We sell ready-to-run radio-controlled cars and have them made under contract. Our next small car needs its own steering servo, with a metal output that survives knocks on the wheels.

1. Volume is 50,000 a year. Aim for 9 euros each, with lead and plug.
2. At 6 V it must give 0.49 N m at stall (a 49 N, or 5 kg, sideways pull on a 10 mm horn) and turn at 375 degrees a second unloaded. It must hold 0.16 N m for long periods.
3. The receiver supplies 4.8 to 6 V and can spare 1.5 A.
4. Pulses of 1,000 to 2,000 microseconds swing the horn 100 degrees; 800 to 2,200 swing it 140. Turning it further by hand must not break anything inside.
5. Free play at the horn: 2 degrees at most.
6. The body slides in from the side between two posts, 35.5 mm apart and 12 mm deep. It may be 17 mm wide and reach 22 mm below the mounting face. The lead leaves at the output end, below the post.
7. The mounting holes are 4.2 mm, on 42.6 x 7.4 mm, each open to the end through a 2.2 mm throat. The output axis lies 9.3 mm from the middle of this pattern; its top is 13.3 mm above the mounting face.
8. Horns have the standard 25-tooth spline, 5.97 mm across, and an M3 screw that needs 4 mm of thread.
9. Mass: 30 g at most.
10. The lead is flat, with a three-way JR-pattern plug. A tug on it must not reach the soldered joints.
11. Cars run outdoors in the dry, in dust, at 0 to 40 °C. Waterproofing isn't needed.
12. Owners must be able to change the gears with one small cross-head screwdriver and no soldering.

The contractor has die casting, stamping, milling, grinding, plastic and rubber moulding, turning, heat treatment, circuit board assembly and gear hobbing, and buys standard parts freely. Its finest hob is module 0.3 and its smallest reamer 2 mm.

---

**What 0.49 N m asks of a small motor**

The output needs 0.49 N m at stall and 375 degrees a second, or 62.5 rpm, unloaded. A brushed, iron-cored motor 12 mm across and 12 mm long gives 3.5 mN m at stall and draws 1.3 A, inside the 1.5 A allowed. In grease it runs at about 15,100 rpm, so the ratio must be close to 15,100 / 62.5 = 241.6. I allow about 10 per cent loss in each of five meshes, 58 per cent efficiency in all: 3.5 mN m x 241.3 x 0.58 = 0.49 N m.

The horn also pulls sideways with 49 N, and the last mesh pushes on the output with 0.49 / 0.006 = 82 N along the pitch circle, 90 N along the tooth normal.

**Five meshes on two shafts**

The posts limit the body to 35 mm long, and I make it 15 mm wide. The gear room is then 13 mm wide at its mouth. The output wheel, 30 teeth of module 0.4, is 12.44 mm across and clears the tapering walls by about 0.17 mm a side. With a 10-tooth pinion it gives 3:1. The wheel before it must pass the output's neck, which allows 33 teeth of module 0.3 and 3.3:1.

That leaves 24.4:1. Four meshes in all would need it from two. The first wheel would then share a shaft with the 33-tooth wheel and also have to pass the neck, which allows about 50 teeth of module 0.2 and 5.6:1 from a 9-tooth pinion. The other mesh would need 4.4:1: with a 10-tooth pinion, 44 teeth of module 0.3, 13.5 mm across. It doesn't fit. Five meshes do: 9:41, 12:31, 14:29, 10:33 and 10:30, or 241.3:1.

The gears zigzag between a centre shaft, 8.0 mm from the output, and a far shaft 6.45 mm beyond. The motor stands 5.0 mm further on, upright at the end of the case. This leaves the room under the output for position sensor and electronics. Overlapping wheels lie 0.4 mm apart.

**Shafts that turn**

Fixed pins with loose gears would be the simple choice. But the smallest reamer is 2 mm, and the 10-tooth pinion of module 0.3 has a root diameter of 2.55 mm, so its rim would be 0.27 mm. The two 10-tooth pinions are therefore solid with their shafts, in hardened and ground 42CrMo4. They turn in four knurled phosphor bronze bushes. The first two gears have room for a bore and run loose on these shafts; their pinions are bronze.

**Wheel materials follow the torque**

At stall the four intermediate gears carry about 14, 33, 62 and 182 mN m. The first wheel is moulded acetal, for quiet running. Its module of 0.2 is finer than the shop can hob, but a mould can form it, and the motor pinion is parted from drawn brass pinion wire. The next wheels are brass, 7075 aluminium and hardened steel. Each is pressed on a stub of its pinion's own teeth.

The output gear is 42CrMo4 too, hardened to about 50 HRC and ground on its bearing seats. Its volume of about 650 mm³ weighs 5.1 g. That is 3.3 g more than in 7075 and uses up nearly all the mass allowance, and the hardening and grinding add to the price.

Bare 7075 would not last. A 3.7 mm face and a 25 degree pressure angle keep the contact pressure down, but 7075 would still see √(24.4 N/mm x 59,000 MPa / π x 1.58 per mm) = 850 MPa at the pitch point. That is about where it first yields below its surface, so there would be no reserve. Even at 0.16 N m it would see about 490 MPa, more than it bears for ever. Steel is stiffer and sees more, 850 x √(115,000 / 59,000) = 1,190 MPa, but first yields at about 2,300 MPa. At 0.16 N m it sees 680 MPa, against about 1,000 MPa that it bears for ever.

**Holding the horn steady**

Two ball bearings carry the output, 11.1 mm apart. The upper one is 6 x 10 x 2.5, because it must pass over the 5.97 mm spline; the lower is 5 x 8 x 2. With the pull at the very top of the spline, the upper bearing sees 49 x 17.2 / 11.1 = 76 N, plus 62 N from the gear: 138 N if both push the same way, against a usual static rating of about 200 N. It stands higher than the flat top of the case, so a raised boss covers it.

A 270 degree potentiometer sits under the deck on the output's own axis. Driving it through another gear would add play to the reading. An acetal coupler in the output grips its blade with four ribs. A spring pin in the output meets two lugs at 100 degrees each way, before the potentiometer's limits at 135.

**Three mouldings and their seats**

The gear cover, middle case and bottom cover are PA6-GF30, an estimated 7.5 g together. Aluminium would double that and take the servo past 30 g. At 50,000 a year moulds also suit the price. The cover carries the mounting tabs, the upper bearing and two bushes. The middle case holds the lower bearing, the other two bushes, the motor and the potentiometer on one deck.

Moulded seats set the gear centres, and the fine first mesh has only 0.04 mm of backlash. The bearings and the motor's boss therefore sit on crush ribs, which still centre them when the hole is 0.05 mm too large. The deck is gauged from the far bush, next to the motor.

**Lead, board and wires**

The board lies beside the motor, between the bottom cover's lips and four rib tips that crush as the case closes. It carries the controller, a regulator and a four-transistor bridge rated at 5 A. The flat lead leaves through a rubber grommet in the end wall. Closing the case squeezes its walls by 15 and 22 per cent onto the lead. For packing, the lead is wound twice round the case.

Reversed at full speed, the motor would draw up to twice its stall current, more than the receiver can spare. The controller therefore shorts it until the potentiometer shows less than 3 per cent of full speed, and only then reverses it. While it is shorted, its current runs round the bridge and not through the receiver.

**Building it upside down**

The gear cover lies upside down in a nest. Bushes, upper bearing, output and gears four to one go in, and are greased. The middle case, already fitted with its bushes, bearing and motor, drops on top. The potentiometer, set to its middle, enters the coupler and is screwed down. All wires are soldered with the board beside the case, then folded in. Against dust, both seams are greased as they close. Four 1.6 x 22 screws through the bottom cover hold all three mouldings, and the 0.1 mm gap round the output shaft is then packed with grease from outside.

For service, the same four screws free the bottom cover, and the middle case lifts off with motor, potentiometer and board still wired. Seams and shaft gap are greased again on closing.

**Check against the brief**

1. Price: not costed. Quotes for all parts and work must be set against the 9 euros before release. The moulded case and plain brushed motor serve it; the hardened output gear adds to it.
2. Stall torque and speed: 0.49 N m and 375 degrees a second by calculation, with the motor at 20 °C; to be tested. At 40 °C copper resists 8 per cent more, which leaves 0.49 / 1.08 = 0.45 N m: missed. This needs a stronger motor within 1.5 A, or the buyer's word that 20 °C is meant, which isn't in yet. Long holding at 0.16 N m depends on motor heat; to be tested.
3. Supply: 1.3 A at stall at 6 V, and 1.3 / 0.92 = 1.4 A with the motor at 0 °C, where copper resists 8 per cent less; inside 1.5 A, but to be measured. Reversing at speed would take up to twice that, or 2.8 A. With the motor braked to 3 per cent of full speed first, the peak is 1.3 / 0.92 x 1.03 = 1.46 A, which isn't shown to suit every motor, as windings vary by more than the 3 per cent left. The maker must guarantee a greatest stall current, and the peak is to be measured once the firmware is written. Performance at 4.8 V is to be tested.
4. Travel: the stops leave 100 degrees each way for the 70 needed. The pulse scale depends on firmware, and the stops' strength under hand force is to be tested.
5. Free play: the teeth give 0.7 degrees, and bearings and bushes bring the estimate to 1.3; to be tested. Seats 0.055 mm too far apart at the last mesh add 2 x 0.055 x tan 25° / 6 = 0.0086 rad, or 0.5 degrees, so the worst case over all meshes must be worked out.
6. Fit: met. The body is 35 x 15 mm and reaches 19.4 mm below the mounting face; the grommet's top is 14.5 mm below it, clear of the 12 mm post.
7. Mounting and output position: met, with 4.2 mm holes on 42.6 x 7.4 mm, 2.2 mm throats, and the output 9.3 mm off the middle and 32.7 - 19.4 = 13.3 mm high.
8. Horn: met, with 4.65 mm of full thread.
9. Mass: not shown. It is 29.3 g as modelled, but with a bare board. The steel output gear leaves only 0.7 g for components, solder and grease, so these must be added up and the servo is to be weighed; any excess must come off other parts.
10. Flat lead and JR-pattern plug: met. Tug on the lead: to be tested.
11. Surroundings: to be tested. There are no seals at shaft or seams, only grease, so fine dust may still enter.
12. Gear change: met for the four gears before the output, with four cross-head case screws and no soldering; open for the output, which comes out only with its horn off, as a standard cross-head M3 screw takes a PH1 driver and the case screws PH0, so the buyer must be asked for a horn screw that fits PH0; missed for the motor pinion, which is pressed on and changes with the soldered motor.

Fresh grease loads the output harder. At 80 per cent efficiency the train gives 0.68 N m, which would take flanks of 7075 past first yield, and a knock on the wheels adds to this. The steel flanks first yield at 0.49 x (2,300 / 1,190)² = 1.8 N m, which leaves them a reserve for knocks. The upper bearing has far less: it reaches its usual static rating at 0.49 x 200 / 138 = 0.71 N m, and a harder knock may dent its races. A knock also passes back to the acetal, brass and 7075 wheels, which are softer, so the whole train and the output's bearings are to be tested with knocks. The first mesh is the other weak spot: with seats at the edge of their tolerance, a few servos may run tight, and more when warm, so each one's current is checked after assembly, once it has run warm, and tight ones are held back.

**Still to be done**

The plug in item 1 isn't in the model that follows. Items 1 to 3 and the points missed or left open above hold up its release.

1. Put a plug in the motor's wires, so that owners can change it with its pinion. Still to be worked out are a two-way plug that carries 1.5 A, room for it and its wires in the 4 mm under the board, and its mass, within what the board's components leave of the 0.7 g.
2. Test the servo with knocks on the wheels, and run it in dust to see that it stays out.
3. Write the firmware, with the braking before each reversal.

design.py (build123d, millimetres) builds the pieces and their assembly, and ends with product, the parts list, where each made piece names the folder of its shop programs. Its other words: bodies: what moves as one, the first standing still; joins: how the copies of a body hold; joints: a tree, each at 0 in the pose drawn; stops: copies that meet at the end of a range; couples: gears, screws, belts and cables; cables: drawn only; order: each copy with the way it comes from, and how far; show: about six seconds of the product at work; part_of: the larger machine; yearly: how many are made in a year; spec: the ratings, loads, sizes and flows of such a product; drives: what moves each axis; tools: tool points with their payload; tolerances: datums, sizes and fits that matter, by piece. Part 1 of 2:

FILE: design.py
"""Slim mini steering servo: 0.49 N m and 375 degrees a second at 6 V, 241:1 in five spur meshes."""

import math
from collections import namedtuple
from functools import cache

from build123d import *


# Case, outside
LENGTH, WIDTH, HEIGHT, CORNER_R = 35, 15, 27.2, 0.8
DRAFT, HOOD_DRAFT, BOSS_DRAFT, BLEND = 0.6, 1.5, 2, 0.2
LOWER_SEAM = 4.3
UPPER_SEAM = 14.9
TRAY_DRAFT, TRAY_EDGE_R, RELIEF, RELIEF_H, RELIEF_DRAFT = 2.5, 0.7, 3.7, 0.8, 15
TAB_SPAN, TAB_Z, TAB_T = 48.2, 19.4, 2.6
TAB_HOLE, TAB_PITCH_X, TAB_PITCH_Y, THROAT, THROAT_R = 4.2, 42.6, 7.4, 2.2, 0.4
TAB_RIB_W, TAB_RIB_L, TAB_RIB_H, TAB_RIB_R = 1.8, 4.1, 0.6, 0.7  # on both tabs
SHOULDER_Z, HOOD_BEVEL = 25, 0.3
FACET_X, FACET_SWEEP, FACET_SLOPE, CREST_R = 19, 31, 30, 4
RAMP_X, RAMP_L, RAMP_W, RAMP_SIDE, RAMP_BLEND = 7.5, 7.6, 4.5, 40, 4
OUTPUT_X = -9.3
BOSS_D, BOSS_H, BOSS_LEAN, BOSS_BLEND, TAIL_ANGLE, TAIL_R = 13.7, 1.6, 36, 0.6, 18, 4.5
DIMPLE_X, DIMPLE_D, DIMPLE_DEPTH, PIP_D, PIP_H = -0.9, 2.4, 0.25, 1.1, 0.15
SHAFT_HOLE = 6.2

# Spline: the 25-tooth servo standard, with an M3 thread for the horn's screw
SPLINE_TEETH, SPLINE_D, SPLINE_ROOT, SPLINE_ANGLE, SPLINE_TOP, SPLINE_L = 25, 5.97, 5.35, 90, 32.7, 3.2
CROWN_D, CROWN_H, RUN_OUT_D, RUN_OUT_W = 4.4, 0.4, 5.2, 0.5
HORN_THREAD, HORN_PITCH, HORN_SINK = 3, 0.5, 3.7
HORN_THREAD_L, HORN_DRILL_L = 5, 6.4

# Case, inside
WALL, COVER_WALL, ROOM_R, SLIP, LEAD_IN = 1.1, 1, 0.5, 0.05, 0.3
CRUSH_RIBS, CRUSH_R, CRUSH, SEAT_LEAD_IN = 12, 0.4, 0.09, 0.4
DECK_Z, LIP_T, LIP_H, MOTOR_WALL, NOOK_R = 13.8, 0.8, 0.8, 1, 0.4
SCREW_X, SCREW_Y, COLUMN_R, SCREW_HOLE, PILOT, PILOT_Z = 15.6, 5.6, 1.6, 1.8, 1.35, 18
CORNER_PAD, CORNER_PAD_Z, SHELF_END_X = 4.7, 1.6, 6.8
RIB_T, BOARD_RIB_X, POT_RIB_X, INSIDE_R = 1, (-12, 0.8), -6.6, 0.3
RIB_TIP_D, RIB_TIP_Y = 0.8, 5.8  # the tips crush on the board as the case closes
BUSH_BOSS_D, BUSH_PROUD = 5, 0.2
STOP_ANGLE, LUG_R, LUG_Y, LUG_L, LUG_TAIL = 100, 4.4, 6.25, 8, 0.9

# Screws
Screw = namedtuple("Screw", "length pitch head_d head_h point")
SCREW_D, SCREW_THREAD_L, TIP_ROOM = 1.6, 8, 0.5
CASE_SCREW, MOTOR_SCREW, POT_SCREW = Screw(22, 0.6, 2.8, 0.7, 0.6), Screw(3, 0.35, 3.2, 1.3, 0.2), Screw(4, 0.6, 2.8, 0.7, 0.6)

# Gear train: each mesh is a pinion and the wheel that it drives, shifted by equal and opposite amounts
Mesh = namedtuple("Mesh", "module angle pinion wheel shift topping backlash face")
MESHES = (
    Mesh(0.2, 20, 9, 41, 0.45, 0, 0.04, 1.3),
    Mesh(0.3, 20, 12, 31, 0.5, 0.05, 0.04, 0.9),  # 0.3 is the finest hob
    Mesh(0.3, 20, 14, 29, 0.4, 0, 0.04, 1.1),  # the pinion's rim is 1.2 tooth depths thick
    Mesh(0.3, 20, 10, 33, 0.5, 0.1, 0.04, 1.3),
    Mesh(0.4, 25, 10, 30, 0.45, 0.1, 0.05, 3.7),
)
DEDENDUM, ROOT_ROUND, EDGE = 1.25, 0.35, 0.1
MOTOR_DEDENDUM = 1.35  # the motor pinion's deeper roots clear the tips of the acetal wheel
END_PLAY, FLOAT = 0.05, 0.1  # under each gear, and at the top of each shaft: 0.2 in all
WHEEL_GAP = 0.4  # between overlapping wheels, of which the end float takes 0.25 at most
# The smallest reamer is 2, too large for a 10-tooth pinion: the two steel pinions are cut on their shafts,
# and gears 1 and 2 run loose on these in place of fixed pins
SHAFT_BORE, SHAFT_PLAY, SHAFT_CHAMFER, SHAFT_END_GAP = 2, 0.015, 0.15, 0.15
LOOSE_BORE, NOSE_D = 2.01, 3.2  # the wheel's press closes the bore a little; the nose carries it on down to the bush
BUSH_D, BUSH_L, BUSH_PRESS = 3, 1.3, 0.03  # a straight knurl stands 0.2 larger; drawn plain
WHEEL_BORES = {1: 3.5, 2: 4, 3: 3, 4: 4.2}
STUB_PRESS = {1: 0.09, 2: 0.04, 3: 0.035, 4: 0.025}  # in the three soft wheels the stub's teeth bite like a knurl
STUB_LEAD_IN = 0.15
FIRST_WHEEL_STRETCH = 0.06  # the acetal wheel is moulded so much under size across its teeth; its stub stretches it to size
GATES, GATE_CIRCLE, GATE_WELL_D, GATE_WELL_DEPTH, GATE_D, GATE_PIP_H = 3, 5.5, 1.4, 0.4, 0.6, 0.3  # of the acetal wheel
MOTOR_PINION_L = 2
BUSH_POSITION, SEAT_POSITION, SEAT_BAND = 0.1, 0.11, (-0.05, 0.05)  # the moulded seats set the centre distances
FIRST_BORE_BAND = (-0.05, 0.02)  # the acetal wheel grips its stub at both ends of this band

# Output shaft and its bearings
Bearing = namedtuple("Bearing", "bore outside width z")
UPPER_BEARING, LOWER_BEARING = Bearing(6, 10, 2.5, 25.35), Bearing(5, 8, 2, 14.5)  # MR106 and MR85
RING_SHARE, BEARING_RELIEF, JOURNAL_PLAY = 0.3, 0.15, 0.01
HUB_D, NECK_D = 6.8, 5.4
STOP_PIN_D, STOP_PIN_L, STOP_PIN_Z, STOP_PIN_REACH = 2, 8, 18.5, 6.15
STOP_PIN_WALL, STOP_PIN_SLIT = 0.4, 0.2  # spring pin ISO 8752: 2.3 across until it is driven in

# Coupler between the output and the potentiometer's blade
POCKET_W, POCKET_L, POCKET_DEPTH = 3, 3.9, 2.4
COUPLER_L, COUPLER_H, COUPLER_PRESS = 3.6, 2.3, 0.06
GRIP_R, GRIP_PITCH, GRIP_PRESS = 0.25, 1.1, 0.08  # two ribs press on each flat of the blade, so that it has no play

# Motor, potentiometer, board and grommet
MOTOR_D, MOTOR_L, MOTOR_CAP_L, MOTOR_BOSS_D, MOTOR_BOSS_L, MOTOR_SHAFT_D = 12, 12, 1.8, 4, 0.6, 0.8
MOTOR_PILOT_L, MOTOR_PILOT_RIBS, UNIT_PLAY = 0.8, 6, 0.03
MOTOR_SCREW_Y, MOTOR_TAB_X, MOTOR_TAB_Y, MOTOR_TAB_Z, MOTOR_TAB_L = 3.75, -6.6, 2.5, 2.6, 2
SOLDER_TAB_W, SOLDER_TAB_T = 1, 0.3
POT_SIDE, POT_H, POT_CORNER, POT_BUSH_D, POT_BUSH_H, POT_SHAFT_D = 10, 5, 1.5, 6.8, 0.5, 2
BLADE_T, BLADE_L, BLADE_TOP = 1.2, 2.4, 16.7
POT_EAR_X, POT_EAR_T, POT_EAR_W, POT_TAB_X, POT_TAB_L, POT_TAB_PITCH = 7.1, 0.8, 3.4, 1, 0.8, 2
BOARD_Z, BOARD_T, BOARD_X0, BOARD_X1, BOARD_W, BOARD_R, BOARD_GAP = 5, 0.8, -16.2, 2.5, 12.4, 0.6, 0.2
LEAD_PAD_X, POT_PAD_X, MOTOR_PAD_X, PAD_PITCH, PAD_HOLE = -11.4, -14.6, 0.8, 2, 0.8
GROMMET_Z, GROMMET_H, GROMMET_NECK_W, GROMMET_FLANGE_W, GROMMET_FLANGE_T, GROMMET_NOSE = 3.4, 3, 5.6, 7.2, 0.9, 1.6
NOTCH_W, NOTCH_H = 5.3, 2.6  # closing the case squeezes the grommet's walls 15 and 22 % onto the lead

# Lead, wound twice round the case for packing
CORE_D, CORE_PITCH = 1.2, 1.2
COIL_R, COIL_X, COIL_Y, COIL_BULGE, COIL_TOP_Z, COIL_SAG = 5, 14.2, 4.2, 0.5, 17.5, 0.5
LOOP_R, LOOP_RISE, RISER_Y, RISER_X, RISER_SLOPE = 5.4, 3, 8.3, (-10, 3), 24  # from the grommet up the back
DROP_X, DROP_Z, DROP_SLOPE, DROP_PITCH, CRIMP_L = -7.5, 8.5, 50, 1.6, 4  # down the back to the plug

# Inner wires, long enough to be soldered with the board outside the case, and folded in after
MOTOR_WIRE_D, POT_WIRE_D, WIRE_BEND = 0.7, 0.6, 3  # bends of so many diameters
POT_LOOP_X, POT_LOOP_Y = 0.2, {-1: -3, 0: 2.7, 1: 3.5}
MOTOR_LOOP_X, MOTOR_LOOP_Y, MOTOR_LOOP_SLANT = -7, 0.6, 30

# JR servo plug, behind the case
PLUG_L, PLUG_W, PLUG_T, PLUG_PITCH, PLUG_X, PLUG_Y = 14, 7.9, 2.6, 2.54, -3, 11.2
SOCKET_SIDE, WINDOW_L, WINDOW_W, WINDOW_DEPTH = 0.9, 4, 1.5, 0.4

UP, DOWN = (Align.CENTER, Align.CENTER, Align.MIN), (Align.CENTER, Align.CENTER, Align.MAX)


def sin(angle):
    return math.sin(math.radians(angle))


def cos(angle):
    return math.cos(math.radians(angle))


def tan(angle):
    return math.tan(math.radians(angle))


def centres(mesh):
    return mesh.module * (mesh.pinion + mesh.wheel) / 2


def pinion_tip(mesh):
    return mesh.module * (mesh.pinion + 2 + 2 * (mesh.shift - mesh.topping))


def wheel_tip(mesh):
    return mesh.module * (mesh.wheel + 2 - 2 * mesh.shift)


def ring_diameters(bearing):
    """Outside of the inner ring, and bore of the outer ring."""
    step = RING_SHARE * (bearing.outside - bearing.bore)
    return bearing.bore + step, bearing.outside - step


# Places that follow from the sizes
HOOD_LEAN = (HEIGHT - TAB_Z) * tan(HOOD_DRAFT)
TOP_END_X, TOP_SIDE_Y = HOOD_LEAN - LENGTH / 2, WIDTH / 2 - HOOD_LEAN
CENTRE_X = OUTPUT_X + centres(MESHES[4])
FAR_X = CENTRE_X + centres(MESHES[3])
MOTOR_X = FAR_X + centres(MESHES[0])
GEAR_X = {0: MOTOR_X, 1: FAR_X, 2: CENTRE_X, 3: FAR_X, 4: CENTRE_X, 5: OUTPUT_X}
WHEEL_Z = {gear: DECK_Z + BUSH_L + END_PLAY + sum(mesh.face + WHEEL_GAP for mesh in MESHES[: gear - 1]) for gear in range(1, 6)}
STACK_TOP = WHEEL_Z[5] + MESHES[4].face
COVER_BUSH_Z = STACK_TOP + FLOAT
PINION_TOP = {1: WHEEL_Z[3] - END_PLAY, 2: WHEEL_Z[4] - END_PLAY, 3: STACK_TOP, 4: STACK_TOP}
SHAFT_D, SHAFT_ENDS = SHAFT_BORE - SHAFT_PLAY, (DECK_Z + SHAFT_END_GAP, COVER_BUSH_Z + BUSH_L - SHAFT_END_GAP)
MOTOR_SHAFT_TOP = WHEEL_Z[1] + (MESHES[0].face + MOTOR_PINION_L) / 2
OUTPUT_FOOT_Z = LOWER_BEARING.z + FLOAT
CEILING_Z = HEIGHT - COVER_WALL
POT_Z = DECK_Z - POT_H
POT_SCREW_X = OUTPUT_X + POT_EAR_X


def level(z):
    return Plane.XY.offset(z)


def drafted(sketch, z, to, angle=DRAFT):
    """A sketch laid at height z and drawn up or down to another, its sides leaning in by the angle."""
    base = Plane((0, 0, z), z_dir=(0, 0, math.copysign(1, to - z)))
    with BuildPart() as prism:
        extrude(Pos(Z=z) * sketch, abs(to - z), dir=base.z_dir)
        draft(prism.faces().filter_by(lambda face: face.bounding_box().size.Z > abs(to - z) / 2), base, angle)
    return prism.part


def bore(d, z, to, lead_in=LEAD_IN, taper=0, flare=None):
    """The room of a round hole that opens at z, with a lead-in, and ends at another height."""
    way, r = math.copysign(1, to - z), d / 2
    with BuildPart() as hole:
        with BuildSketch(Plane.XZ):
            Polygon((0, z), (r + (flare or lead_in * tan(30)), z), (r, z + way * lead_in), (r - abs(to - z) * tan(taper), to), (0, to), align=None)
        revolve(axis=Axis.Z)
    return hole.part


def ribbed_seat(d, z, to, ribs=CRUSH_RIBS, lead_in=SEAT_LEAD_IN):
    """The room of a seat whose ribs crush on a round part and centre it, whatever the moulding's tolerance."""
    with BuildPart() as seat:
        with BuildSketch(level(z)):
            Circle(d / 2 + SLIP)
            with PolarLocations((d - CRUSH) / 2 + CRUSH_R, ribs):
                Circle(CRUSH_R, mode=Mode.SUBTRACT)
        extrude(amount=to - z)
        add(bore(d - 2 * CRUSH, z, to, lead_in, flare=SEAT_LEAD_IN * tan(30)))
    return seat.part


def corner_screws(z=0):
    return [Pos(sx * SCREW_X, sy * SCREW_Y, z) for sx in (-1, 1) for sy in (-1, 1)]


def footprint():
    with BuildSketch() as plan:
        RectangleRounded(LENGTH, WIDTH, CORNER_R)
    return plan.sketch


def room_plan(wall):
    """The inside of the case, between its walls and the four screw columns."""
    with BuildSketch() as plan:
        Rectangle(LENGTH - 2 * wall, WIDTH - 2 * wall)
        with GridLocations(2 * (SCREW_X + COLUMN_R), 2 * (SCREW_Y + COLUMN_R), 2, 2):
            RectangleRounded(4 * COLUMN_R, 4 * COLUMN_R, COLUMN_R, mode=Mode.SUBTRACT)
        fillet(plan.vertices().filter_by(lambda v: min(LENGTH / 2 - abs(v.X), WIDTH / 2 - abs(v.Y)) < wall + 0.01), ROOM_R)
    return plan.sketch


def bay_plan():
    """The room for board and potentiometer, up to the wall round the motor."""
    room = room_plan(WALL)
    with BuildSketch() as plan:
        add(room)
        split(bisect_by=Plane.YZ.offset(MOTOR_X), keep=Keep.BOTTOM)
        with Locations((MOTOR_X, 0)):
            Circle(MOTOR_D / 2 + MOTOR_WALL, mode=Mode.SUBTRACT)
        fillet(plan.vertices().group_by(Axis.X)[-1], NOOK_R)
    return plan.sketch


def grommet_notch():
    with BuildPart() as notch:
        with BuildSketch(Plane.YZ.offset(-LENGTH / 2)):
            with Locations((0, GROMMET_Z)):
                RectangleRounded(NOTCH_W, NOTCH_H, INSIDE_R)
        extrude(amount=1.5 * WALL, both=True)
    return notch.part


def ramp_room():
    """The sunk ramp: sloping sides, and a floor that blends into the top and the shoulder."""
    drop = HEIGHT - SHOULDER_Z
    with BuildPart() as room:
        with BuildSketch(Plane.XZ) as floor:
            Polygon((0, HEIGHT), (RAMP_X, HEIGHT), (RAMP_X + RAMP_L, SHOULDER_Z), (LENGTH, SHOULDER_Z), (LENGTH, HEIGHT + drop), (0, HEIGHT + drop), align=None)
            fillet(floor.vertices().filter_by_position(Axis.X, RAMP_X / 2, FACET_X), RAMP_BLEND)
        extrude(amount=WIDTH, both=True)
        with BuildSketch(Plane((RAMP_X, 0, HEIGHT), x_dir=(0, 1, 0), z_dir=(1, 0, 0))):
            foot, head = (RAMP_W / 2 + z * tan(RAMP_SIDE) for z in (-drop / 2, 2 * drop))
            Polygon((-foot, -drop / 2), (foot, -drop / 2), (head, 2 * drop), (-head, 2 * drop), align=None)
        extrude(amount=2 * RAMP_L, dir=(RAMP_L, 0, -drop), both=True, mode=Mode.INTERSECT)
    return room.part


def hood():
    """The top of the gear cover above its shoulder: bevelled edges, two swept facets and the sunk ramp between them."""
    drop = HEIGHT - SHOULDER_Z
    foot, run = SHOULDER_Z - drop, drop / tan(FACET_SLOPE)
    swept = Plane((FACET_X, 0, 0), x_dir=(cos(FACET_SWEEP), -sin(FACET_SWEEP), 0), z_dir=(-sin(FACET_SWEEP), -cos(FACET_SWEEP), 0))
    with BuildPart() as top:
        with BuildSketch(swept) as profile:
            Polygon((-2 * LENGTH, foot), (run, foot), (-run, HEIGHT), (-2 * LENGTH, HEIGHT), align=None)
            fillet(profile.vertices().group_by(Axis.Y)[-1].sort_by(Axis.X)[-1], CREST_R)
        extrude(amount=2 * LENGTH, both=True)
        with Locations((TOP_END_X - BLEND, 0, foot)):
            Box(2 * LENGTH, TOP_SIDE_Y + BLEND, 2 * drop, align=(Align.MIN, Align.MAX, Align.MIN), mode=Mode.INTERSECT)
        side_edges = top.faces().sort_by(Axis.Y)[0].edges().filter_by(lambda e: e.center().Z > foot + 0.01 and e.center().X > TOP_END_X)
        end_edge = top.faces().sort_by(Axis.X)[0].edges().sort_by(Axis.Z)[-1]
        chamfer([*side_edges, end_edge], HOOD_BEVEL + BLEND)
        mirror(about=Plane.XZ)
        add(ramp_room(), mode=Mode.SUBTRACT)
        Box(2 * LENGTH, 2 * WIDTH, SHOULDER_Z, align=UP)
    return top.part


def output_boss():
    """The cone round the output, blended at crown and foot, and its tail, which rounds down to the end of the case."""
    r, end = BOSS_D / 2, TOP_END_X + HOOD_BEVEL
    tangent_x, tangent_y = OUTPUT_X - r * sin(TAIL_ANGLE), r * cos(TAIL_ANGLE)
    tail_x = end - TAIL_R
    tail_y = tangent_y - (tangent_x - tail_x) * tan(TAIL_ANGLE)
    with BuildSketch() as plan:
        with BuildLine():
            ThreePointArc((tangent_x, -tangent_y), (OUTPUT_X + r, 0), (tangent_x, tangent_y))
            Polyline((tangent_x, tangent_y), (tail_x, tail_y), (tail_x, -tail_y), (tangent_x, -tangent_y))
        make_face()
    with BuildPart() as boss:
        add(drafted(plan.sketch, HEIGHT, HEIGHT + BOSS_H, BOSS_LEAN))
        with BuildSketch(Plane.XZ):
            crown = (end + math.sqrt(TAIL_R**2 - (TAIL_R - BOSS_H) ** 2), HEIGHT + BOSS_H)
            with BuildLine():
                RadiusArc((end, HEIGHT), crown, TAIL_R)
                Polyline(crown, (0, HEIGHT + BOSS_H), (0, HEIGHT), (end, HEIGHT))
            make_face()
        extrude(amount=WIDTH, both=True, mode=Mode.INTERSECT)
        fillet(boss.edges().filter_by(lambda e: e.center().Z > HEIGHT + 0.1 and e.bounding_box().max.Z > crown[1] - 0.01 and e.bounding_box().size.X > BOSS_H / 2), BOSS_BLEND)
        with Locations((OUTPUT_X, 0, HEIGHT)):
            Box(LENGTH, 2 * WIDTH, COVER_WALL, align=DOWN)
        fillet(boss.faces().filter_by(Plane.XY).sort_by(Axis.Z)[1].inner_wires()[0].edges(), BLEND)
        with Locations((end, 0, HEIGHT)):
            Box(LENGTH, WIDTH, 2 * BOSS_H, align=(Align.MIN, Align.CENTER, Align.MIN), mode=Mode.INTERSECT)
    return boss.part


def tabs():
    """Both mounting tabs, with their four open slots and their ribs."""
    with BuildSketch() as plan:
        RectangleRounded(TAB_SPAN, WIDTH, CORNER_R)
        with GridLocations(TAB_PITCH_X, TAB_PITCH_Y, 2, 2):
            Circle(TAB_HOLE / 2, mode=Mode.SUBTRACT)
        with GridLocations(TAB_SPAN, TAB_PITCH_Y, 2, 2):
            Rectangle(TAB_SPAN - TAB_PITCH_X, THROAT, mode=Mode.SUBTRACT)
        fillet(plan.vertices().filter_by(lambda v: abs(abs(abs(v.Y) - TAB_PITCH_Y / 2) - THROAT / 2) < 0.01), THROAT_R)
    with BuildSketch() as rib:
        RectangleRounded(LENGTH + 2 * TAB_RIB_L, TAB_RIB_W, TAB_RIB_R)
    with BuildPart() as plate:
        add(drafted(plan.sketch, TAB_Z, TAB_Z + TAB_T, HOOD_DRAFT))
        fillet(plate.edges().group_by(Axis.Z)[-1], BLEND)
        add(drafted(rib.sketch, TAB_Z + TAB_T, TAB_Z + TAB_T + TAB_RIB_H, BOSS_DRAFT))
        fillet(plate.edges().group_by(Axis.Z)[-1], BLEND)
    return plate.part


def gear_room():
    """The hollow of the gear cover, less the bearing's pad and the bosses of the bushes."""
    with BuildPart() as room:
        add(drafted(room_plan(COVER_WALL), UPPER_SEAM, CEILING_Z))
        fillet(room.edges().group_by(Axis.Z)[-1], INSIDE_R)
        with BuildSketch(Plane.XZ):
            low = SHOULDER_Z - COVER_WALL
            Polygon((RAMP_X, CEILING_Z), (RAMP_X + RAMP_L, low), (LENGTH, low), (LENGTH, CEILING_Z), align=None)
        extrude(amount=WIDTH, both=True, mode=Mode.SUBTRACT)
        with BuildSketch(level(UPPER_BEARING.z)):
            with Locations((OUTPUT_X, 0)):
                Circle(WIDTH / 2)
                Rectangle(LENGTH / 2, WIDTH, align=(Align.MAX, Align.CENTER))
        extrude(amount=BOSS_H, mode=Mode.SUBTRACT)
        with Locations(*[(x, 0, COVER_BUSH_Z + BUSH_PROUD) for x in (CENTRE_X, FAR_X)]):
            Cone(BUSH_BOSS_D / 2, BUSH_BOSS_D / 2 + BUSH_L * tan(BOSS_DRAFT), BUSH_L, align=UP, mode=Mode.SUBTRACT)
    return room.part


@cache
def make_gear_cover():
    seat_top = UPPER_BEARING.z + UPPER_BEARING.width
    with BuildPart() as cover:
        add(drafted(footprint(), TAB_Z, HEIGHT, HOOD_DRAFT))
        add(hood(), mode=Mode.INTERSECT)
        add(drafted(footprint(), TAB_Z, UPPER_SEAM))
        add(tabs())
        add(output_boss())
        with Locations((DIMPLE_X, 0, HEIGHT)):
            Cone(DIMPLE_D / 2 - DIMPLE_DEPTH, DIMPLE_D / 2, DIMPLE_DEPTH, align=DOWN, mode=Mode.SUBTRACT)
        with Locations((DIMPLE_X, 0, HEIGHT - DIMPLE_DEPTH)):
            Cone(PIP_D / 2, PIP_D / 2 - PIP_H, PIP_H, align=UP)
        add(gear_room(), mode=Mode.SUBTRACT)
        # Bearing seat, relieved over the inner ring
        with Locations((OUTPUT_X, 0)):
            add(ribbed_seat(UPPER_BEARING.outside, UPPER_BEARING.z, seat_top), mode=Mode.SUBTRACT)
        with Locations((OUTPUT_X, 0, seat_top)):
            Cylinder(ring_diameters(UPPER_BEARING)[1] / 2, BEARING_RELIEF, align=UP, mode=Mode.SUBTRACT)
            Cylinder(SHAFT_HOLE / 2, BOSS_H, align=UP, mode=Mode.SUBTRACT)
        # Bush seats, and stepped screw pilots that core their columns to the top
        with Locations((CENTRE_X, 0), (FAR_X, 0)):
            add(bore(BUSH_D - BUSH_PRESS, COVER_BUSH_Z + BUSH_PROUD, COVER_BUSH_Z + BUSH_L, BLEND), mode=Mode.SUBTRACT)
        for side, top in ((-1, HEIGHT), (1, SHOULDER_Z)):
            with Locations((side * SCREW_X, -SCREW_Y), (side * SCREW_X, SCREW_Y)):
                add(bore(SCREW_HOLE, UPPER_SEAM, PILOT_Z, EDGE), mode=Mode.SUBTRACT)
                add(bore(PILOT, PILOT_Z, top - COVER_WALL, taper=DRAFT), mode=Mode.SUBTRACT)
    return cover.part


def lug_plan():
    """One of the two buttresses that the stop pin meets, about the output's axis; its tail passes outside the brass wheel."""
    turn, aside = 180 - STOP_ANGLE, STOP_PIN_D / 2 - (STOP_PIN_Z - UPPER_SEAM) * tan(DRAFT)
    face = [(r * cos(turn) + aside * sin(turn), r * sin(turn) - aside * cos(turn)) for r in (LUG_R, (LUG_Y + aside * cos(turn)) / sin(turn))]
    with BuildSketch() as plan:
        Polygon(face[0], (LUG_L, LUG_Y - LUG_TAIL), (LUG_L, LUG_Y), face[1], align=None)
        fillet(plan.vertices(), BLEND)
    return plan.sketch


@cache
def make_middle_case():
    """Plain outside."""
    cover_room = room_plan(COVER_WALL)
    with BuildSketch() as lip:
        offset(cover_room, -SLIP)
        offset(cover_room, -SLIP - LIP_T, mode=Mode.SUBTRACT)
    with BuildSketch() as rib:
        Rectangle(RIB_T, WIDTH - WALL)
        Rectangle(RIB_T, POT_SIDE + 2 * SLIP, mode=Mode.SUBTRACT)
    seat_top = LOWER_BEARING.z + LOWER_BEARING.width
    pot_boss_z = POT_Z + POT_EAR_T
    with BuildPart() as bay:
        add(drafted(bay_plan(), LOWER_SEAM, DECK_Z))
        fillet(bay.edges().group_by(Axis.Z)[-1], INSIDE_R)
    with BuildPart() as case:
        add(drafted(footprint(), LOWER_SEAM, UPPER_SEAM))
        add(bay.part, mode=Mode.SUBTRACT)
        with Locations((MOTOR_X, 0)):
            pocket_d = MOTOR_D + 2 * SLIP + 2 * (DECK_Z - LOWER_SEAM) * tan(DRAFT)
            add(bore(pocket_d, LOWER_SEAM, DECK_Z, taper=DRAFT), mode=Mode.SUBTRACT)
        # Under the deck: ribs that key the potentiometer and clamp the board, and the bosses for its screw and the centre bush
        for x, to in (*[(x, BOARD_Z + BOARD_T + BOARD_GAP) for x in BOARD_RIB_X], (POT_RIB_X, POT_Z)):
            for face in rib.faces():
                add(drafted(Pos(x, 0) * face, DECK_Z, to))
        with Locations(*[(x, k * RIB_TIP_Y, BOARD_Z + BOARD_T + BOARD_GAP) for x in BOARD_RIB_X for k in (-1, 1)]):
            Cone(RIB_TIP_D / 4, RIB_TIP_D / 2, BOARD_GAP + CRUSH / 2, align=DOWN)
        with Locations((POT_SCREW_X, 0, DECK_Z)):
            Cone(POT_EAR_W / 2, POT_EAR_W / 2 + (DECK_Z - pot_boss_z) * tan(BOSS_DRAFT), DECK_Z - pot_boss_z, align=DOWN)
        with Locations((CENTRE_X, 0, DECK_Z)):
            Cylinder(BUSH_BOSS_D / 2, LIP_T, align=DOWN)
        # On the deck: the lip for the cover, the bearing's ring and the stop lugs
        extrude(Pos(Z=UPPER_SEAM) * lip.sketch, LIP_H)
        chamfer(case.faces().sort_by(Axis.Z)[-1].outer_wire().edges(), LEAD_IN, LEAD_IN * tan(30))
        with Locations((OUTPUT_X, 0, UPPER_SEAM)):
            Cylinder(LOWER_BEARING.outside / 2 + WALL, seat_top - UPPER_SEAM, align=UP)
        lug = drafted(Pos(OUTPUT_X, 0) * lug_plan(), UPPER_SEAM, STOP_PIN_Z + STOP_PIN_D / 2 - BLEND)
        add(lug)
        mirror(lug, about=Plane.XZ)
        # Seats and holes
        with Locations((OUTPUT_X, 0)):
            add(ribbed_seat(LOWER_BEARING.outside, seat_top, LOWER_BEARING.z), mode=Mode.SUBTRACT)
            add(bore(POT_BUSH_D + 2 * SLIP, DECK_Z, LOWER_BEARING.z), mode=Mode.SUBTRACT)
        with Locations((CENTRE_X, 0), (FAR_X, 0)):
            add(bore(BUSH_D - BUSH_PRESS, UPPER_SEAM, DECK_Z, BLEND), mode=Mode.SUBTRACT)
        with Locations((MOTOR_X, 0)):
            add(ribbed_seat(MOTOR_BOSS_D, DECK_Z, UPPER_SEAM, MOTOR_PILOT_RIBS, LEAD_IN), mode=Mode.SUBTRACT)
        with Locations((MOTOR_X, -MOTOR_SCREW_Y, DECK_Z), (MOTOR_X, MOTOR_SCREW_Y, DECK_Z)):
            Cylinder(SCREW_HOLE / 2, UPPER_SEAM - DECK_Z, align=UP, mode=Mode.SUBTRACT)
        with Locations((POT_SCREW_X, 0)):
            add(bore(PILOT, pot_boss_z, POT_Z + POT_SCREW.length + TIP_ROOM), mode=Mode.SUBTRACT)
        with Locations(*corner_screws(LOWER_SEAM)):
            rise = UPPER_SEAM - LOWER_SEAM
            Cone(SCREW_HOLE / 2 + rise * tan(DRAFT) - SLIP, SCREW_HOLE / 2 - SLIP, rise, align=UP, mode=Mode.SUBTRACT)
        add(grommet_notch(), mode=Mode.SUBTRACT)
    return case.part


@cache
def make_bottom_cover():
    bay = bay_plan()
    with BuildSketch() as relief:
        RectangleRounded(2 * RELIEF, 2 * RELIEF, COLUMN_R)
    shelf_y = WIDTH / 2 - WALL - SLIP - LIP_T
    with BuildSketch() as lips:
        offset(bay, -SLIP)
        Rectangle(2 * LENGTH, 2 * shelf_y, mode=Mode.SUBTRACT)
    with BuildSketch() as inside:  # beside the board the walls thicken into two shelves
        add(room_plan(WALL))
        with Locations((SHELF_END_X, shelf_y + WALL), (SHELF_END_X, -shelf_y - WALL)):
            RectangleRounded(LENGTH, 2 * WALL, ROOM_R, align=(Align.MAX, Align.CENTER), mode=Mode.SUBTRACT)
    with BuildPart() as hollow:
        add(drafted(inside.sketch, LOWER_SEAM, COVER_WALL, TRAY_DRAFT))
        fillet(hollow.edges().group_by(Axis.Z)[0], INSIDE_R)
        with GridLocations(LENGTH, WIDTH, 2, 2):
            with BuildSketch(mode=Mode.PRIVATE) as pad:
                RectangleRounded(2 * CORNER_PAD, 2 * CORNER_PAD, COLUMN_R + COVER_WALL)
            add(drafted(pad.sketch_local, COVER_WALL, CORNER_PAD_Z, BOSS_DRAFT), mode=Mode.SUBTRACT)
    with BuildPart() as tray:
        add(drafted(footprint(), LOWER_SEAM, 0, TRAY_DRAFT))
        fillet(tray.edges().group_by(Axis.Z)[0], TRAY_EDGE_R)
        with GridLocations(LENGTH, WIDTH, 2, 2):
            add(drafted(relief.sketch, RELIEF_H, 0, -RELIEF_DRAFT), mode=Mode.SUBTRACT)
        add(hollow.part, mode=Mode.SUBTRACT)
        # On each shelf a lip rises above the rim, locates the tray in the middle case and carries the board
        for face in lips.faces():
            add(drafted(face, LOWER_SEAM, BOARD_Z, BOSS_DRAFT))
        chamfer(tray.edges().group_by(Axis.Z)[-1].filter_by(lambda e: abs(e.center().Y) > shelf_y + EDGE), BLEND)
        with Locations(*corner_screws()):
            Cylinder(SCREW_HOLE / 2, LOWER_SEAM, align=UP, mode=Mode.SUBTRACT)
        add(grommet_notch(), mode=Mode.SUBTRACT)
    return tray.part


def involute_teeth(module, angle, count, shift, tip_d, backlash=0, dedendum=DEDENDUM):
    """The outline of a spur gear, with a tooth on +x."""
    pitch_r, tip_r = module * count / 2, tip_d / 2
    base_r, root_r = pitch_r * cos(angle), pitch_r - (dedendum - shift) * module
    thickness = module * (math.pi / 2 + 2 * shift * tan(angle)) - backlash

    def half_tooth(r):
        roll = math.acos(min(base_r / r, 1))
        return math.degrees(thickness / (2 * pitch_r) + tan(angle) - math.radians(angle) - math.tan(roll) + roll)

    def at(r, turn):
        return r * cos(turn), r * sin(turn)

    foot_r = root_r + ROOT_ROUND * module
    start_r = max(base_r, foot_r)
    flank = (start_r, (start_r + tip_r) / 2, tip_r)
    pitch, foot, land = 360 / count, half_tooth(start_r), half_tooth(tip_r)
    with BuildLine() as tooth:
        for side in (-1, 1):
            ThreePointArc(*[at(r, side * half_tooth(r)) for r in flank])
            if start_r > foot_r:
                Line(at(foot_r, side * foot), at(start_r, side * foot))
        CenterArc((0, 0), tip_r, -land, 2 * land)
        ThreePointArc(at(foot_r, foot), at(root_r, pitch / 2), at(foot_r, pitch - foot))
    return Face(Wire([Rot(Z=k * pitch) * edge for k in range(count) for edge in tooth.edges()]))


def turned(outline):
    """A solid of revolution about z, from its half section as (diameter, z) corners."""
    with BuildPart() as blank:
        with BuildSketch(Plane.XZ):
            Polygon(*[(d / 2, z) for d, z in outline], align=None)
        revolve(axis=Axis.Z)
    return blank.part


def bore_outline(d, length):
    """From the top of a through bore to its bottom, both mouths chamfered."""
    return [(d + 2 * EDGE, length), (d, length - EDGE), (d, EDGE), (d + 2 * EDGE, 0)]


def pinion_outline(gear):
    """The outside of a pinion from below; its wheel is pressed on a stub of the teeth, from z = 0 up to a shoulder."""
    stub_d, stub_l = WHEEL_BORES[gear] + STUB_PRESS[gear], MESHES[gear - 1].face
    tip_d, top = pinion_tip(MESHES[gear]), PINION_TOP[gear] - WHEEL_Z[gear]
    teeth = [(stub_d - 2 * STUB_LEAD_IN, 0), (stub_d, STUB_LEAD_IN), (stub_d, stub_l), (tip_d, stub_l), (tip_d, top - EDGE), (tip_d - 2 * EDGE, top)]
    if gear == 1:
        return teeth
    if gear == 2:
        foot = WHEEL_Z[1] - WHEEL_Z[gear]
        return [(NOSE_D - 2 * EDGE, foot), (NOSE_D, foot + EDGE), (NOSE_D, 0), *teeth]
    foot, head = (z - WHEEL_Z[gear] for z in SHAFT_ENDS)
    end_d = SHAFT_D - 2 * SHAFT_CHAMFER
    return [(end_d, foot), (SHAFT_D, foot + SHAFT_CHAMFER), (SHAFT_D, 0), *teeth, (SHAFT_D, top), (SHAFT_D, head - SHAFT_CHAMFER), (end_d, head)]


def sleeve_outline(d, length):
    return [(d - 2 * EDGE, 0), (d, EDGE), (d, length - EDGE), (d - 2 * EDGE, length)]


def pinion_teeth(mesh):
    dedendum = MOTOR_DEDENDUM if mesh is MESHES[0] else DEDENDUM
    return involute_teeth(mesh.module, mesh.angle, mesh.pinion, mesh.shift, pinion_tip(mesh), dedendum=dedendum)


def wheel_teeth(mesh):
    return involute_teeth(mesh.module, mesh.angle, mesh.wheel, -mesh.shift, wheel_tip(mesh), mesh.backlash)


def pinion_of(gear, bored):
    outline = pinion_outline(gear)
    foot, head = outline[0][1], outline[-1][1]
    inside = [(d, foot + z) for d, z in bore_outline(LOOSE_BORE, head - foot)] if bored else [(0, head), (0, foot)]
    with BuildPart() as pinion:
        add(turned(outline + inside))
        extrude(Pos(Z=foot) * pinion_teeth(MESHES[gear]), head - foot, dir=(0, 0, 1), mode=Mode.INTERSECT)
    return pinion.part


def wheel_of(gear, stretch=0):
    """The pinion's stub enters from above, by the chamfer; the teeth lie under size by what it stretches them."""
    mesh = MESHES[gear - 1]
    unpressed = mesh._replace(module=mesh.module * (1 - stretch / wheel_tip(mesh)))
    with BuildPart() as wheel:
        extrude(wheel_teeth(unpressed), mesh.face, dir=(0, 0, 1))
        add(bore(WHEEL_BORES[gear], mesh.face, 0, STUB_LEAD_IN, flare=STUB_LEAD_IN), mode=Mode.SUBTRACT)
    return wheel.part


@cache
def make_motor_pinion():
    """The motor's knurled shaft bites into its hole."""
    with BuildPart() as pinion:
        extrude(pinion_teeth(MESHES[0]), MOTOR_PINION_L, dir=(0, 0, 1))
        add(bore(MOTOR_SHAFT_D - SLIP, MOTOR_PINION_L, 0, EDGE), mode=Mode.SUBTRACT)
    return pinion.part


@cache
def make_first_pinion():
    """On gear 1; bronze, to run fast on the tall pinion's shaft."""
    return pinion_of(1, bored=True)


@cache
def make_short_pinion():
    """On gear 2; bronze, it runs on the final pinion's shaft, with both its meshes inside the bore's length."""
    return pinion_of(2, bored=True)


@cache
def make_tall_pinion():
    """On gear 3; hardened, and solid with the far shaft."""
    return pinion_of(3, bored=False)


@cache
def make_final_pinion():
    """On gear 4; hardened, and solid with the centre shaft; it drives the output."""
    return pinion_of(4, bored=False)


def gate_places():
    return PolarLocations(GATE_CIRCLE / 2, GATES).locations


@cache
def make_first_wheel():
    """On gear 1; acetal, to quieten the fastest mesh. The pips of its gates are sunk in wells in the underside."""
    gates = gate_places()
    with BuildPart() as wheel:
        add(wheel_of(1, FIRST_WHEEL_STRETCH))
        with Locations(*gates):
            Cone(GATE_WELL_D / 2, GATE_WELL_D / 2 - EDGE, GATE_WELL_DEPTH, align=UP, mode=Mode.SUBTRACT)
            with Locations((0, 0, GATE_WELL_DEPTH)):
                Cylinder(GATE_D / 2, GATE_PIP_H, align=DOWN)
    return wheel.part


@cache
def make_brass_wheel():
    """On gear 2."""
    return wheel_of(2)


@cache
def make_alloy_wheel():
    """On gear 3, where brass teeth would be too weak at stall."""
    return wheel_of(3)


@cache
def make_steel_wheel():
    """On gear 4; hardened."""
    return wheel_of(4)


def output_outline():
    """The outside of the output gear from its lower end: journal, neck, wheel, hub, journal, run-out groove, spline."""
    tip_d, lower_d, upper_d = wheel_tip(MESHES[4]), LOWER_BEARING.bore - JOURNAL_PLAY, UPPER_BEARING.bore - JOURNAL_PLAY
    neck_z, hub_z, spline_z = OUTPUT_FOOT_Z + LOWER_BEARING.width, UPPER_BEARING.z - END_PLAY, SPLINE_TOP - SPLINE_L
    return [
        (lower_d - 2 * LEAD_IN, OUTPUT_FOOT_Z), (lower_d, OUTPUT_FOOT_Z + LEAD_IN), (lower_d, neck_z), (NECK_D, neck_z), (NECK_D, WHEEL_Z[5]),
        (tip_d, WHEEL_Z[5]), (tip_d, STACK_TOP), (HUB_D, STACK_TOP), (HUB_D, hub_z), (upper_d, hub_z), (upper_d, spline_z - RUN_OUT_W),
        (RUN_OUT_D, spline_z - RUN_OUT_W), (RUN_OUT_D, spline_z), (SPLINE_D, spline_z), (SPLINE_D, SPLINE_TOP - CROWN_H), (CROWN_D, SPLINE_TOP),
    ]


def spline_corners():
    """The spline's outline, vee by vee; the flanks run on a little past the turned tips."""
    root, depth = SPLINE_ROOT / 2, (SPLINE_D - SPLINE_ROOT) / 2 + JOURNAL_PLAY
    vee = [Vector(root + abs(k) * depth, k * depth * tan(SPLINE_ANGLE / 2)) for k in (-1, 0, 1)]
    return [corner.rotate(Axis.Z, 360 * tooth / SPLINE_TEETH) for tooth in range(SPLINE_TEETH) for corner in vee]


@cache
def make_output_gear():
    """Hardened, with ground journals; spline, groove, collar and thread stand above the cover."""
    mesh, core_d = MESHES[4], HORN_THREAD - HORN_PITCH
    thread_z, drill_z = SPLINE_TOP - HORN_THREAD_L, SPLINE_TOP - HORN_DRILL_L
    hole = [(HORN_SINK, SPLINE_TOP), (HORN_THREAD, SPLINE_TOP - (HORN_SINK - HORN_THREAD) / 2), (HORN_THREAD, thread_z), (core_d, thread_z), (core_d, drill_z), (0, drill_z - core_d / 2 / tan(59))]
    with BuildPart() as gear:
        add(turned([*output_outline(), *hole, (0, OUTPUT_FOOT_Z)]))
        with BuildSketch(level(WHEEL_Z[5])):
            Circle(wheel_tip(mesh))
            add(wheel_teeth(mesh), mode=Mode.SUBTRACT)
        extrude(amount=mesh.face, mode=Mode.SUBTRACT)
        with BuildSketch(level(SPLINE_TOP)):
            Circle(SPLINE_D)
            Polygon(*spline_corners(), align=None, mode=Mode.SUBTRACT)
        extrude(amount=-SPLINE_L, mode=Mode.SUBTRACT)
        with BuildSketch(level(OUTPUT_FOOT_Z)):
            SlotOverall(POCKET_L, POCKET_W)
        extrude(amount=POCKET_DEPTH, mode=Mode.SUBTRACT)
        with Locations((0, 0, STOP_PIN_Z)):
            Cylinder(STOP_PIN_D / 2, HUB_D, rotation=(0, 90, 0), mode=Mode.SUBTRACT)
    return gear.part


@cache
def make_coupler():
    """An acetal insert, keyed and pressed in the output's pocket, with its flat ends clear for the gate."""
    width, slot_w, slot_d = POCKET_W + COUPLER_PRESS, BLADE_T + 2 * SLIP, POT_SHAFT_D + 2 * SLIP
    with BuildPart() as coupler:
        with BuildSketch():
            SlotOverall(POCKET_L + COUPLER_PRESS, width)
        extrude(amount=COUPLER_H)
        chamfer(coupler.edges().group_by(Axis.Z)[-1], LEAD_IN)
        Box(COUPLER_L, 2 * width, COUPLER_H, align=UP, mode=Mode.INTERSECT)
        with BuildSketch():
            Circle(slot_d / 2)
            Rectangle(2 * slot_d, slot_w, mode=Mode.INTERSECT)
            with GridLocations(GRIP_PITCH, BLADE_T - GRIP_PRESS + 2 * GRIP_R, 2, 2):
                Circle(GRIP_R, mode=Mode.SUBTRACT)
        extrude(amount=COUPLER_H, mode=Mode.SUBTRACT)
        with BuildSketch():  # the blade's lead-in
            RectangleRounded(slot_d + 2 * EDGE, slot_w + 2 * EDGE, ROOM_R)
        extrude(amount=SEAT_LEAD_IN, taper=30, mode=Mode.SUBTRACT)
    return coupler.part


@cache
def make_short_bush():
    """A bronze bearing at each end of the two gear shafts; its inner face takes their thrust."""
    return turned(sleeve_outline(BUSH_D, BUSH_L) + bore_outline(SHAFT_BORE, BUSH_L))


def lead_pads():
    return [(LEAD_PAD_X, k * PAD_PITCH) for k in (-1, 0, 1)]


def pot_pads():
    return [(POT_PAD_X, k * PAD_PITCH) for k in (-1, 0, 1)]


def motor_pads():
    return [(MOTOR_PAD_X, k * MOTOR_TAB_Y) for k in (-1, 1)]


@cache
def make_board():
    """The bare board, notched for two screw columns."""
    with BuildPart() as board:
        with BuildSketch() as plan:
            with Locations((BOARD_X0, 0)):
                Rectangle(BOARD_X1 - BOARD_X0, BOARD_W, align=(Align.MIN, Align.CENTER))
            with Locations(*corner_screws()[:2]):
                Rectangle(2 * (COLUMN_R + BOARD_GAP), 2 * (COLUMN_R + BOARD_GAP), mode=Mode.SUBTRACT)
            fillet(plan.vertices(), BOARD_R)
            with Locations(*lead_pads(), *pot_pads(), *motor_pads()):
                Circle(PAD_HOLE / 2, mode=Mode.SUBTRACT)
        extrude(amount=BOARD_T)
    return board.part


@cache
def make_grommet():
    """Its neck lies in the notch of the end wall, and its slot grips the flat lead."""
    neck, flange = GROMMET_NECK_W / 2, GROMMET_FLANGE_W / 2
    inner, outer = WALL + GROMMET_FLANGE_T + BLEND, -GROMMET_FLANGE_T
    with BuildPart() as grommet:
        with BuildSketch():
            half = [(inner, flange), (WALL + BLEND, flange), (WALL + BLEND, neck), (0, neck), (0, flange), (outer, flange), (outer - GROMMET_NOSE, neck)]
            Polygon(*half, *[(x, -y) for x, y in reversed(half)], align=None)
        extrude(amount=GROMMET_H / 2, both=True)
        fillet(grommet.edges().filter_by(lambda e: e.bounding_box().size.X > 0.01), ROOM_R)
        with BuildSketch(Plane.YZ):
            SlotCenterToCenter(2 * CORE_PITCH, CORE_D)
        extrude(amount=WIDTH, both=True, mode=Mode.SUBTRACT)
    return grommet.part


# Bought parts
@cache
def make_bearing_ring(bearing, outer):
    inner_d, outer_bore = ring_diameters(bearing)
    d, hole = (bearing.outside, outer_bore) if outer else (inner_d, bearing.bore)
    with BuildPart() as ring:
        add(turned(sleeve_outline(d, bearing.width) + bore_outline(hole, bearing.width)))
        if outer:  # cage and balls as one plain ring
            with Locations((0, 0, bearing.width / 2)):
                Cylinder(outer_bore / 2, bearing.width / 2)
                Cylinder(inner_d / 2 + JOURNAL_PLAY, bearing.width / 2, mode=Mode.SUBTRACT)
    return ring.part


@cache
def make_stop_pin():
    with BuildPart() as pin:
        Cylinder(STOP_PIN_D / 2, STOP_PIN_L, align=UP)
        chamfer(pin.edges().filter_by(GeomType.CIRCLE), EDGE)
        Cylinder(STOP_PIN_D / 2 - STOP_PIN_WALL, STOP_PIN_L, align=UP, mode=Mode.SUBTRACT)
        Box(STOP_PIN_D, STOP_PIN_SLIT, STOP_PIN_L, align=(Align.MIN, Align.CENTER, Align.MIN), mode=Mode.SUBTRACT)
    return pin.part


@cache
def make_screw(size):
    """A pan head screw with a cross recess; its head bears on z = 0."""
    with BuildPart() as screw:
        Cylinder(size.head_d / 2, size.head_h, align=UP)
        fillet(screw.edges().sort_by(Axis.Z)[-1], size.head_h / 2)
        add(turned([(0, -size.length), (SCREW_D / 2, -size.length), (SCREW_D, size.point - size.length), (SCREW_D, 0), (0, 0)]))
        with BuildSketch(Plane.XZ, Plane.YZ):
            mouth, floor = size.head_d / 3, size.head_d / 10
            Polygon((-mouth, size.head_h), (-floor, BLEND), (floor, BLEND), (mouth, size.head_h), align=None)
        extrude(amount=BLEND, both=True, mode=Mode.SUBTRACT)
    return screw.part


@cache
def make_motor():
    """Can, brush cap and two solder tabs; the mounting face is z = 0."""
    with BuildPart() as motor:
        Cylinder(MOTOR_D / 2, MOTOR_L - MOTOR_CAP_L, align=DOWN)
        fillet(motor.edges().sort_by(Axis.Z)[-1], ROOM_R)
        Cylinder(MOTOR_D / 2 - BLEND, MOTOR_L, align=DOWN)
        Cylinder(MOTOR_BOSS_D / 2, MOTOR_L + MOTOR_BOSS_L, align=DOWN)
        Cylinder(MOTOR_BOSS_D / 2, MOTOR_PILOT_L, align=UP)
        chamfer(motor.edges().sort_by(Axis.Z)[-1], EDGE)
        with Locations(*[(MOTOR_TAB_X, k * MOTOR_TAB_Y, MOTOR_TAB_Z - DECK_Z) for k in (-1, 1)]):
            Box(MOTOR_TAB_L, SOLDER_TAB_T, SOLDER_TAB_W, align=(Align.MIN, Align.CENTER, Align.CENTER))
        with Locations((0, -MOTOR_SCREW_Y), (0, MOTOR_SCREW_Y)):
            Cylinder(SCREW_D / 2, MOTOR_SCREW.length, align=DOWN, mode=Mode.SUBTRACT)
        Cylinder((MOTOR_SHAFT_D + UNIT_PLAY) / 2, 2 * MOTOR_L, mode=Mode.SUBTRACT)
    return motor.part


@cache
def make_motor_shaft():
    """The rotor is drawn as its shaft alone, and the knurl under the pinion as plain."""
    with BuildPart() as shaft:
        with Locations((0, 0, -MOTOR_L)):
            Cylinder(MOTOR_SHAFT_D / 2, MOTOR_L + MOTOR_SHAFT_TOP - DECK_Z, align=UP)
        chamfer(shaft.edges().sort_by(Axis.Z)[-1], EDGE)
    return shaft.part


@cache
def make_potentiometer():
    """Body, pilot, fixing ear and three solder tabs; the mounting face is z = 0."""
    with BuildPart() as pot:
        Box(POT_SIDE, POT_SIDE, POT_H, align=DOWN)
        chamfer(pot.edges().filter_by(Axis.Z), POT_CORNER)
        Cylinder(POT_BUSH_D / 2, POT_BUSH_H, align=UP)
        with BuildSketch(level(-POT_H)):
            SlotCenterPoint((POT_EAR_X / 2, 0), (POT_EAR_X, 0), POT_EAR_W)
            with Locations((POT_EAR_X, 0)):
                Circle(SCREW_HOLE / 2, mode=Mode.SUBTRACT)
        extrude(amount=POT_EAR_T)
        with Locations(*[(POT_TAB_X, k * POT_TAB_PITCH, -POT_H) for k in (-1, 0, 1)]):
            Box(SOLDER_TAB_T, SOLDER_TAB_W, POT_TAB_L, align=DOWN)
        Cylinder((POT_SHAFT_D + UNIT_PLAY) / 2, POT_H, mode=Mode.SUBTRACT)
    return pot.part


@cache
def make_potentiometer_shaft():
    top = BLADE_TOP - DECK_Z
    with BuildPart() as shaft:
        with Locations((0, 0, -POT_H / 2)):
            Cylinder(POT_SHAFT_D / 2, POT_H / 2 + top, align=UP)
        with Locations((0, 0, top)):
            with GridLocations(0, BLADE_T + POT_SHAFT_D, 1, 2):
                Box(POT_SHAFT_D, POT_SHAFT_D, BLADE_L, align=DOWN, mode=Mode.SUBTRACT)
        chamfer(shaft.faces().sort_by(Axis.Z)[-1].edges(), BLEND)
    return shaft.part


@cache
def make_plug():
    """JR servo plug, 3 ways at 2.54 pitch, on edge; the lead enters at x = 0 and the two bevels key it."""
    with BuildPart() as plug:
        Box(PLUG_L, PLUG_T, PLUG_W, align=(Align.MIN, Align.CENTER, Align.CENTER))
        chamfer(plug.edges().filter_by(Axis.X).group_by(Axis.Y)[0], ROOM_R)
        for k in (-1, 0, 1):
            with Locations((PLUG_L, 0, k * PLUG_PITCH)):
                Box(PLUG_L, SOCKET_SIDE, SOCKET_SIDE, mode=Mode.SUBTRACT)
            with Locations((PLUG_L / 2, PLUG_T / 2, k * PLUG_PITCH)):
                Box(WINDOW_L, 2 * WINDOW_DEPTH, WINDOW_W, mode=Mode.SUBTRACT)
    return plug.part

def lead_core(k):
    """The way of one core of the flat lead from board to plug: k = -1 is the lowest and grey, 1 the highest."""
    def flat(x, y, z, way, across=(0, 0, 1), pitch=CORE_PITCH):
        return ["case", list(Vector(x, y, z) + Vector(across).normalized() * k * pitch), list(way)]

    def sloping(x, y, z, slope, pitch=CORE_PITCH):
        return flat(x, y, z, (cos(slope), 0, sin(slope)), (-sin(slope), 0, cos(slope)), pitch)

    def loop(a):
        """Out of the grommet and round to the back, twisting on edge."""
        twist = 90 * sin(a / 2) ** 2
        r = LOOP_R - k * CORE_PITCH * cos(twist)
        return Vector(nose - r * sin(a), LOOP_R - r * cos(a), GROMMET_Z + LOOP_RISE * (a / 180) ** 2 + k * CORE_PITCH * sin(twist) / cos(RISER_SLOPE))

    def round_end(side, z):
        """Half a turn about one end of the case, clockwise from above."""
        return [flat(side * (COIL_X + COIL_R * sin(a)), side * (math.copysign(COIL_Y, cos(a)) + COIL_R * cos(a)), z, (side * cos(a), -side * sin(a), 0)) for a in (10, 45, 80, 100, 135, 170)]

    def one_turn(z):
        return [*round_end(1, z), flat(0, -side_y, z - COIL_SAG, (-1, 0, 0)), *round_end(-1, z)]

    side_y, lower_z = COIL_Y + COIL_R + COIL_BULGE, COIL_TOP_Z - 3 * CORE_PITCH
    nose = -LENGTH / 2 - GROMMET_FLANGE_T - GROMMET_NOSE
    return [
        flat(LEAD_PAD_X, 0, BOARD_Z, (-1, -k / 5, -0.8), (0, 1, 0), PAD_PITCH),
        flat(-LENGTH / 2 + WALL + GROMMET_FLANGE_T, 0, GROMMET_Z, (-1, 0, 0), (0, 1, 0)),
        *[["case", list(loop(a)), list((loop(a + 1) - loop(a - 1)).normalized())] for a in range(0, 181, 30)],
        *[sloping(x, RISER_Y, GROMMET_Z + LOOP_RISE + (x - nose) * tan(RISER_SLOPE), RISER_SLOPE) for x in RISER_X],
        *one_turn(COIL_TOP_Z),
        sloping(0, side_y, (COIL_TOP_Z + lower_z) / 2, -RISER_SLOPE / 3),
        *one_turn(lower_z),
        sloping(DROP_X, (side_y + PLUG_Y) / 2, DROP_Z, -DROP_SLOPE, DROP_PITCH),
        sloping(PLUG_X + CRIMP_L, PLUG_Y, PLUG_W / 2, 0, PLUG_PITCH),
    ]


def pot_wire(k):
    """From a tab of the potentiometer, in an upright loop beside its screw, and back over the board to its pad: 36 long."""
    bend_r, tab_y, loop_y = WIRE_BEND * POT_WIRE_D, k * POT_TAB_PITCH, POT_LOOP_Y[k]
    out_z, back_z = POT_Z - POT_TAB_L / 2, BOARD_Z + BOARD_T + bend_r
    loop_z, loop_r = out_z + bend_r, out_z + bend_r - back_z
    return [
        ["case", [OUTPUT_X + POT_TAB_X, tab_y, out_z], [1, 0, 0]],
        *[["case", [POT_LOOP_X - loop_r - bend_r * (1 - sin(a)), loop_y, loop_z - bend_r * cos(a)], [cos(a), 0, sin(a)]] for a in (0, 45)],
        *[["case", [POT_LOOP_X - loop_r * cos(a), loop_y, loop_z + loop_r * sin(a)], [sin(a), 0, cos(a)]] for a in range(0, 271, 45)],
        ["case", [POT_RIB_X, loop_y, back_z], [-1, 0, 0]],
        *[["case", [POT_PAD_X + bend_r * (1 - sin(a)), tab_y, back_z - bend_r * (1 - cos(a))], [-cos(a), 0, -sin(a)]] for a in (0, 45, 90)],
    ]


def motor_wire(k):
    """From a tab of the motor, in a flat loop under the board, and back up to its pad: 27 long."""
    bend_r, rise, slant = WIRE_BEND * MOTOR_WIRE_D, BOARD_Z - MOTOR_TAB_Z, MOTOR_LOOP_SLANT
    pad, back = Vector(MOTOR_PAD_X, k * MOTOR_TAB_Y, BOARD_Z), Vector(cos(slant), -k * sin(slant), 0)
    return [
        ["case", [MOTOR_X + MOTOR_TAB_X, k * MOTOR_TAB_Y, MOTOR_TAB_Z], [-1, 0, 0]],
        ["case", [MOTOR_PAD_X - rise, k * MOTOR_LOOP_Y, MOTOR_TAB_Z], [-1, 0, 0]],
        *[["case", [MOTOR_LOOP_X - bend_r * sin(a), k * (MOTOR_LOOP_Y + bend_r * (1 - cos(a))), MOTOR_TAB_Z], [-cos(a), k * sin(a), 0]] for a in range(0, 181, 45)],
        *[["case", list(pad - back * rise * (1 - sin(a)) - Vector(0, 0, rise * cos(a))), list(back * cos(a) + Vector(0, 0, sin(a)))] for a in (0, 45, 90)],
    ]


def wheel_place(gear):
    """A wheel lies with a tooth toward the pinion that drives it."""
    return Location((GEAR_X[gear], 0, WHEEL_Z[gear]), (0, 0, 0 if GEAR_X[gear - 1] > GEAR_X[gear] else 180))


def pinion_place(gear):
    """A pinion lies with a gap toward the wheel that it drives."""
    turn = (0 if GEAR_X[gear + 1] > GEAR_X[gear] else 180) + 180 / MESHES[gear].pinion
    return Location((GEAR_X[gear], 0, WHEEL_Z[gear] if gear else MOTOR_SHAFT_TOP - MOTOR_PINION_L), (0, 0, turn))


CASE_PLASTIC = {"material": "PA6-GF30", "finish": "#38383b plastic"}
GEAR_STEEL = {"material": "alloy steel 42CrMo4", "finish": "steel"}
BRASS = {"material": "brass C360", "finish": "brass"}
BRONZE = {"material": "phosphor bronze", "finish": "bronze"}
ALLOY = {"material": "aluminium 7075-T6", "finish": "aluminium"}
ACETAL = {"material": "acetal (POM)", "finish": "white plastic"}
MOTOR = "brushed DC motor 12 x 12, 6 V, 15500 rpm, 3.5 mN m and 1.3 A at stall, knurled shaft"
POTENTIOMETER = "servo potentiometer 5k, 270 degrees, 10 mm, flatted shaft"
WHEELS = {1: "First wheel-1", 2: "Brass wheel-1", 3: "Alloy wheel-1", 4: "Steel wheel-1"}
PINIONS = {1: "First pinion-1", 2: "Short pinion-1", 3: "Tall pinion-1", 4: "Final pinion-1"}
FROM_ABOVE, FROM_BELOW = {"from": [0, 0, 1], "travel": 30}, {"from": [0, 0, -1], "travel": 30}


def forming_screw(size, thread_l):
    return {"bought": f"thread-forming screw {SCREW_D} x {size.length}, low pan head, cross recess PH0", "material": "steel", "finish": "nickel",
            "threads": [{"male": True, "d": SCREW_D, "pitch": -size.pitch, "from": [0, 0, thread_l - size.length], "to": [0, 0, -size.length]}]}


def seat_tolerances(bush_xs, bush_z, ribbed_seats):
    """A case piece is gauged from its upper seam and the first of its bushes; each ribbed seat is (x, z, diameter of what it holds)."""
    bushes = [[x, 0, bush_z] for x in bush_xs]
    return {"datums": [[0, (WIDTH - COVER_WALL) / 2, UPPER_SEAM], *bushes],
            "features": [*[{"at": at, "position": BUSH_POSITION} for at in bushes],
                         *[{"at": [x, 0, z], "d": d + 2 * SLIP, "size": SEAT_BAND, "position": SEAT_POSITION} for x, z, d in ribbed_seats]]}


def compound_gear(gear):
    return {"group": f"gear {gear}", "steps": [{"put": [PINIONS[gear]]}, {"put": [WHEELS[gear]], **FROM_BELOW}]}


product = {
    "name": "Slim mini steering servo",
    "yearly": 50000,
    "part_of": "radio-controlled model car",
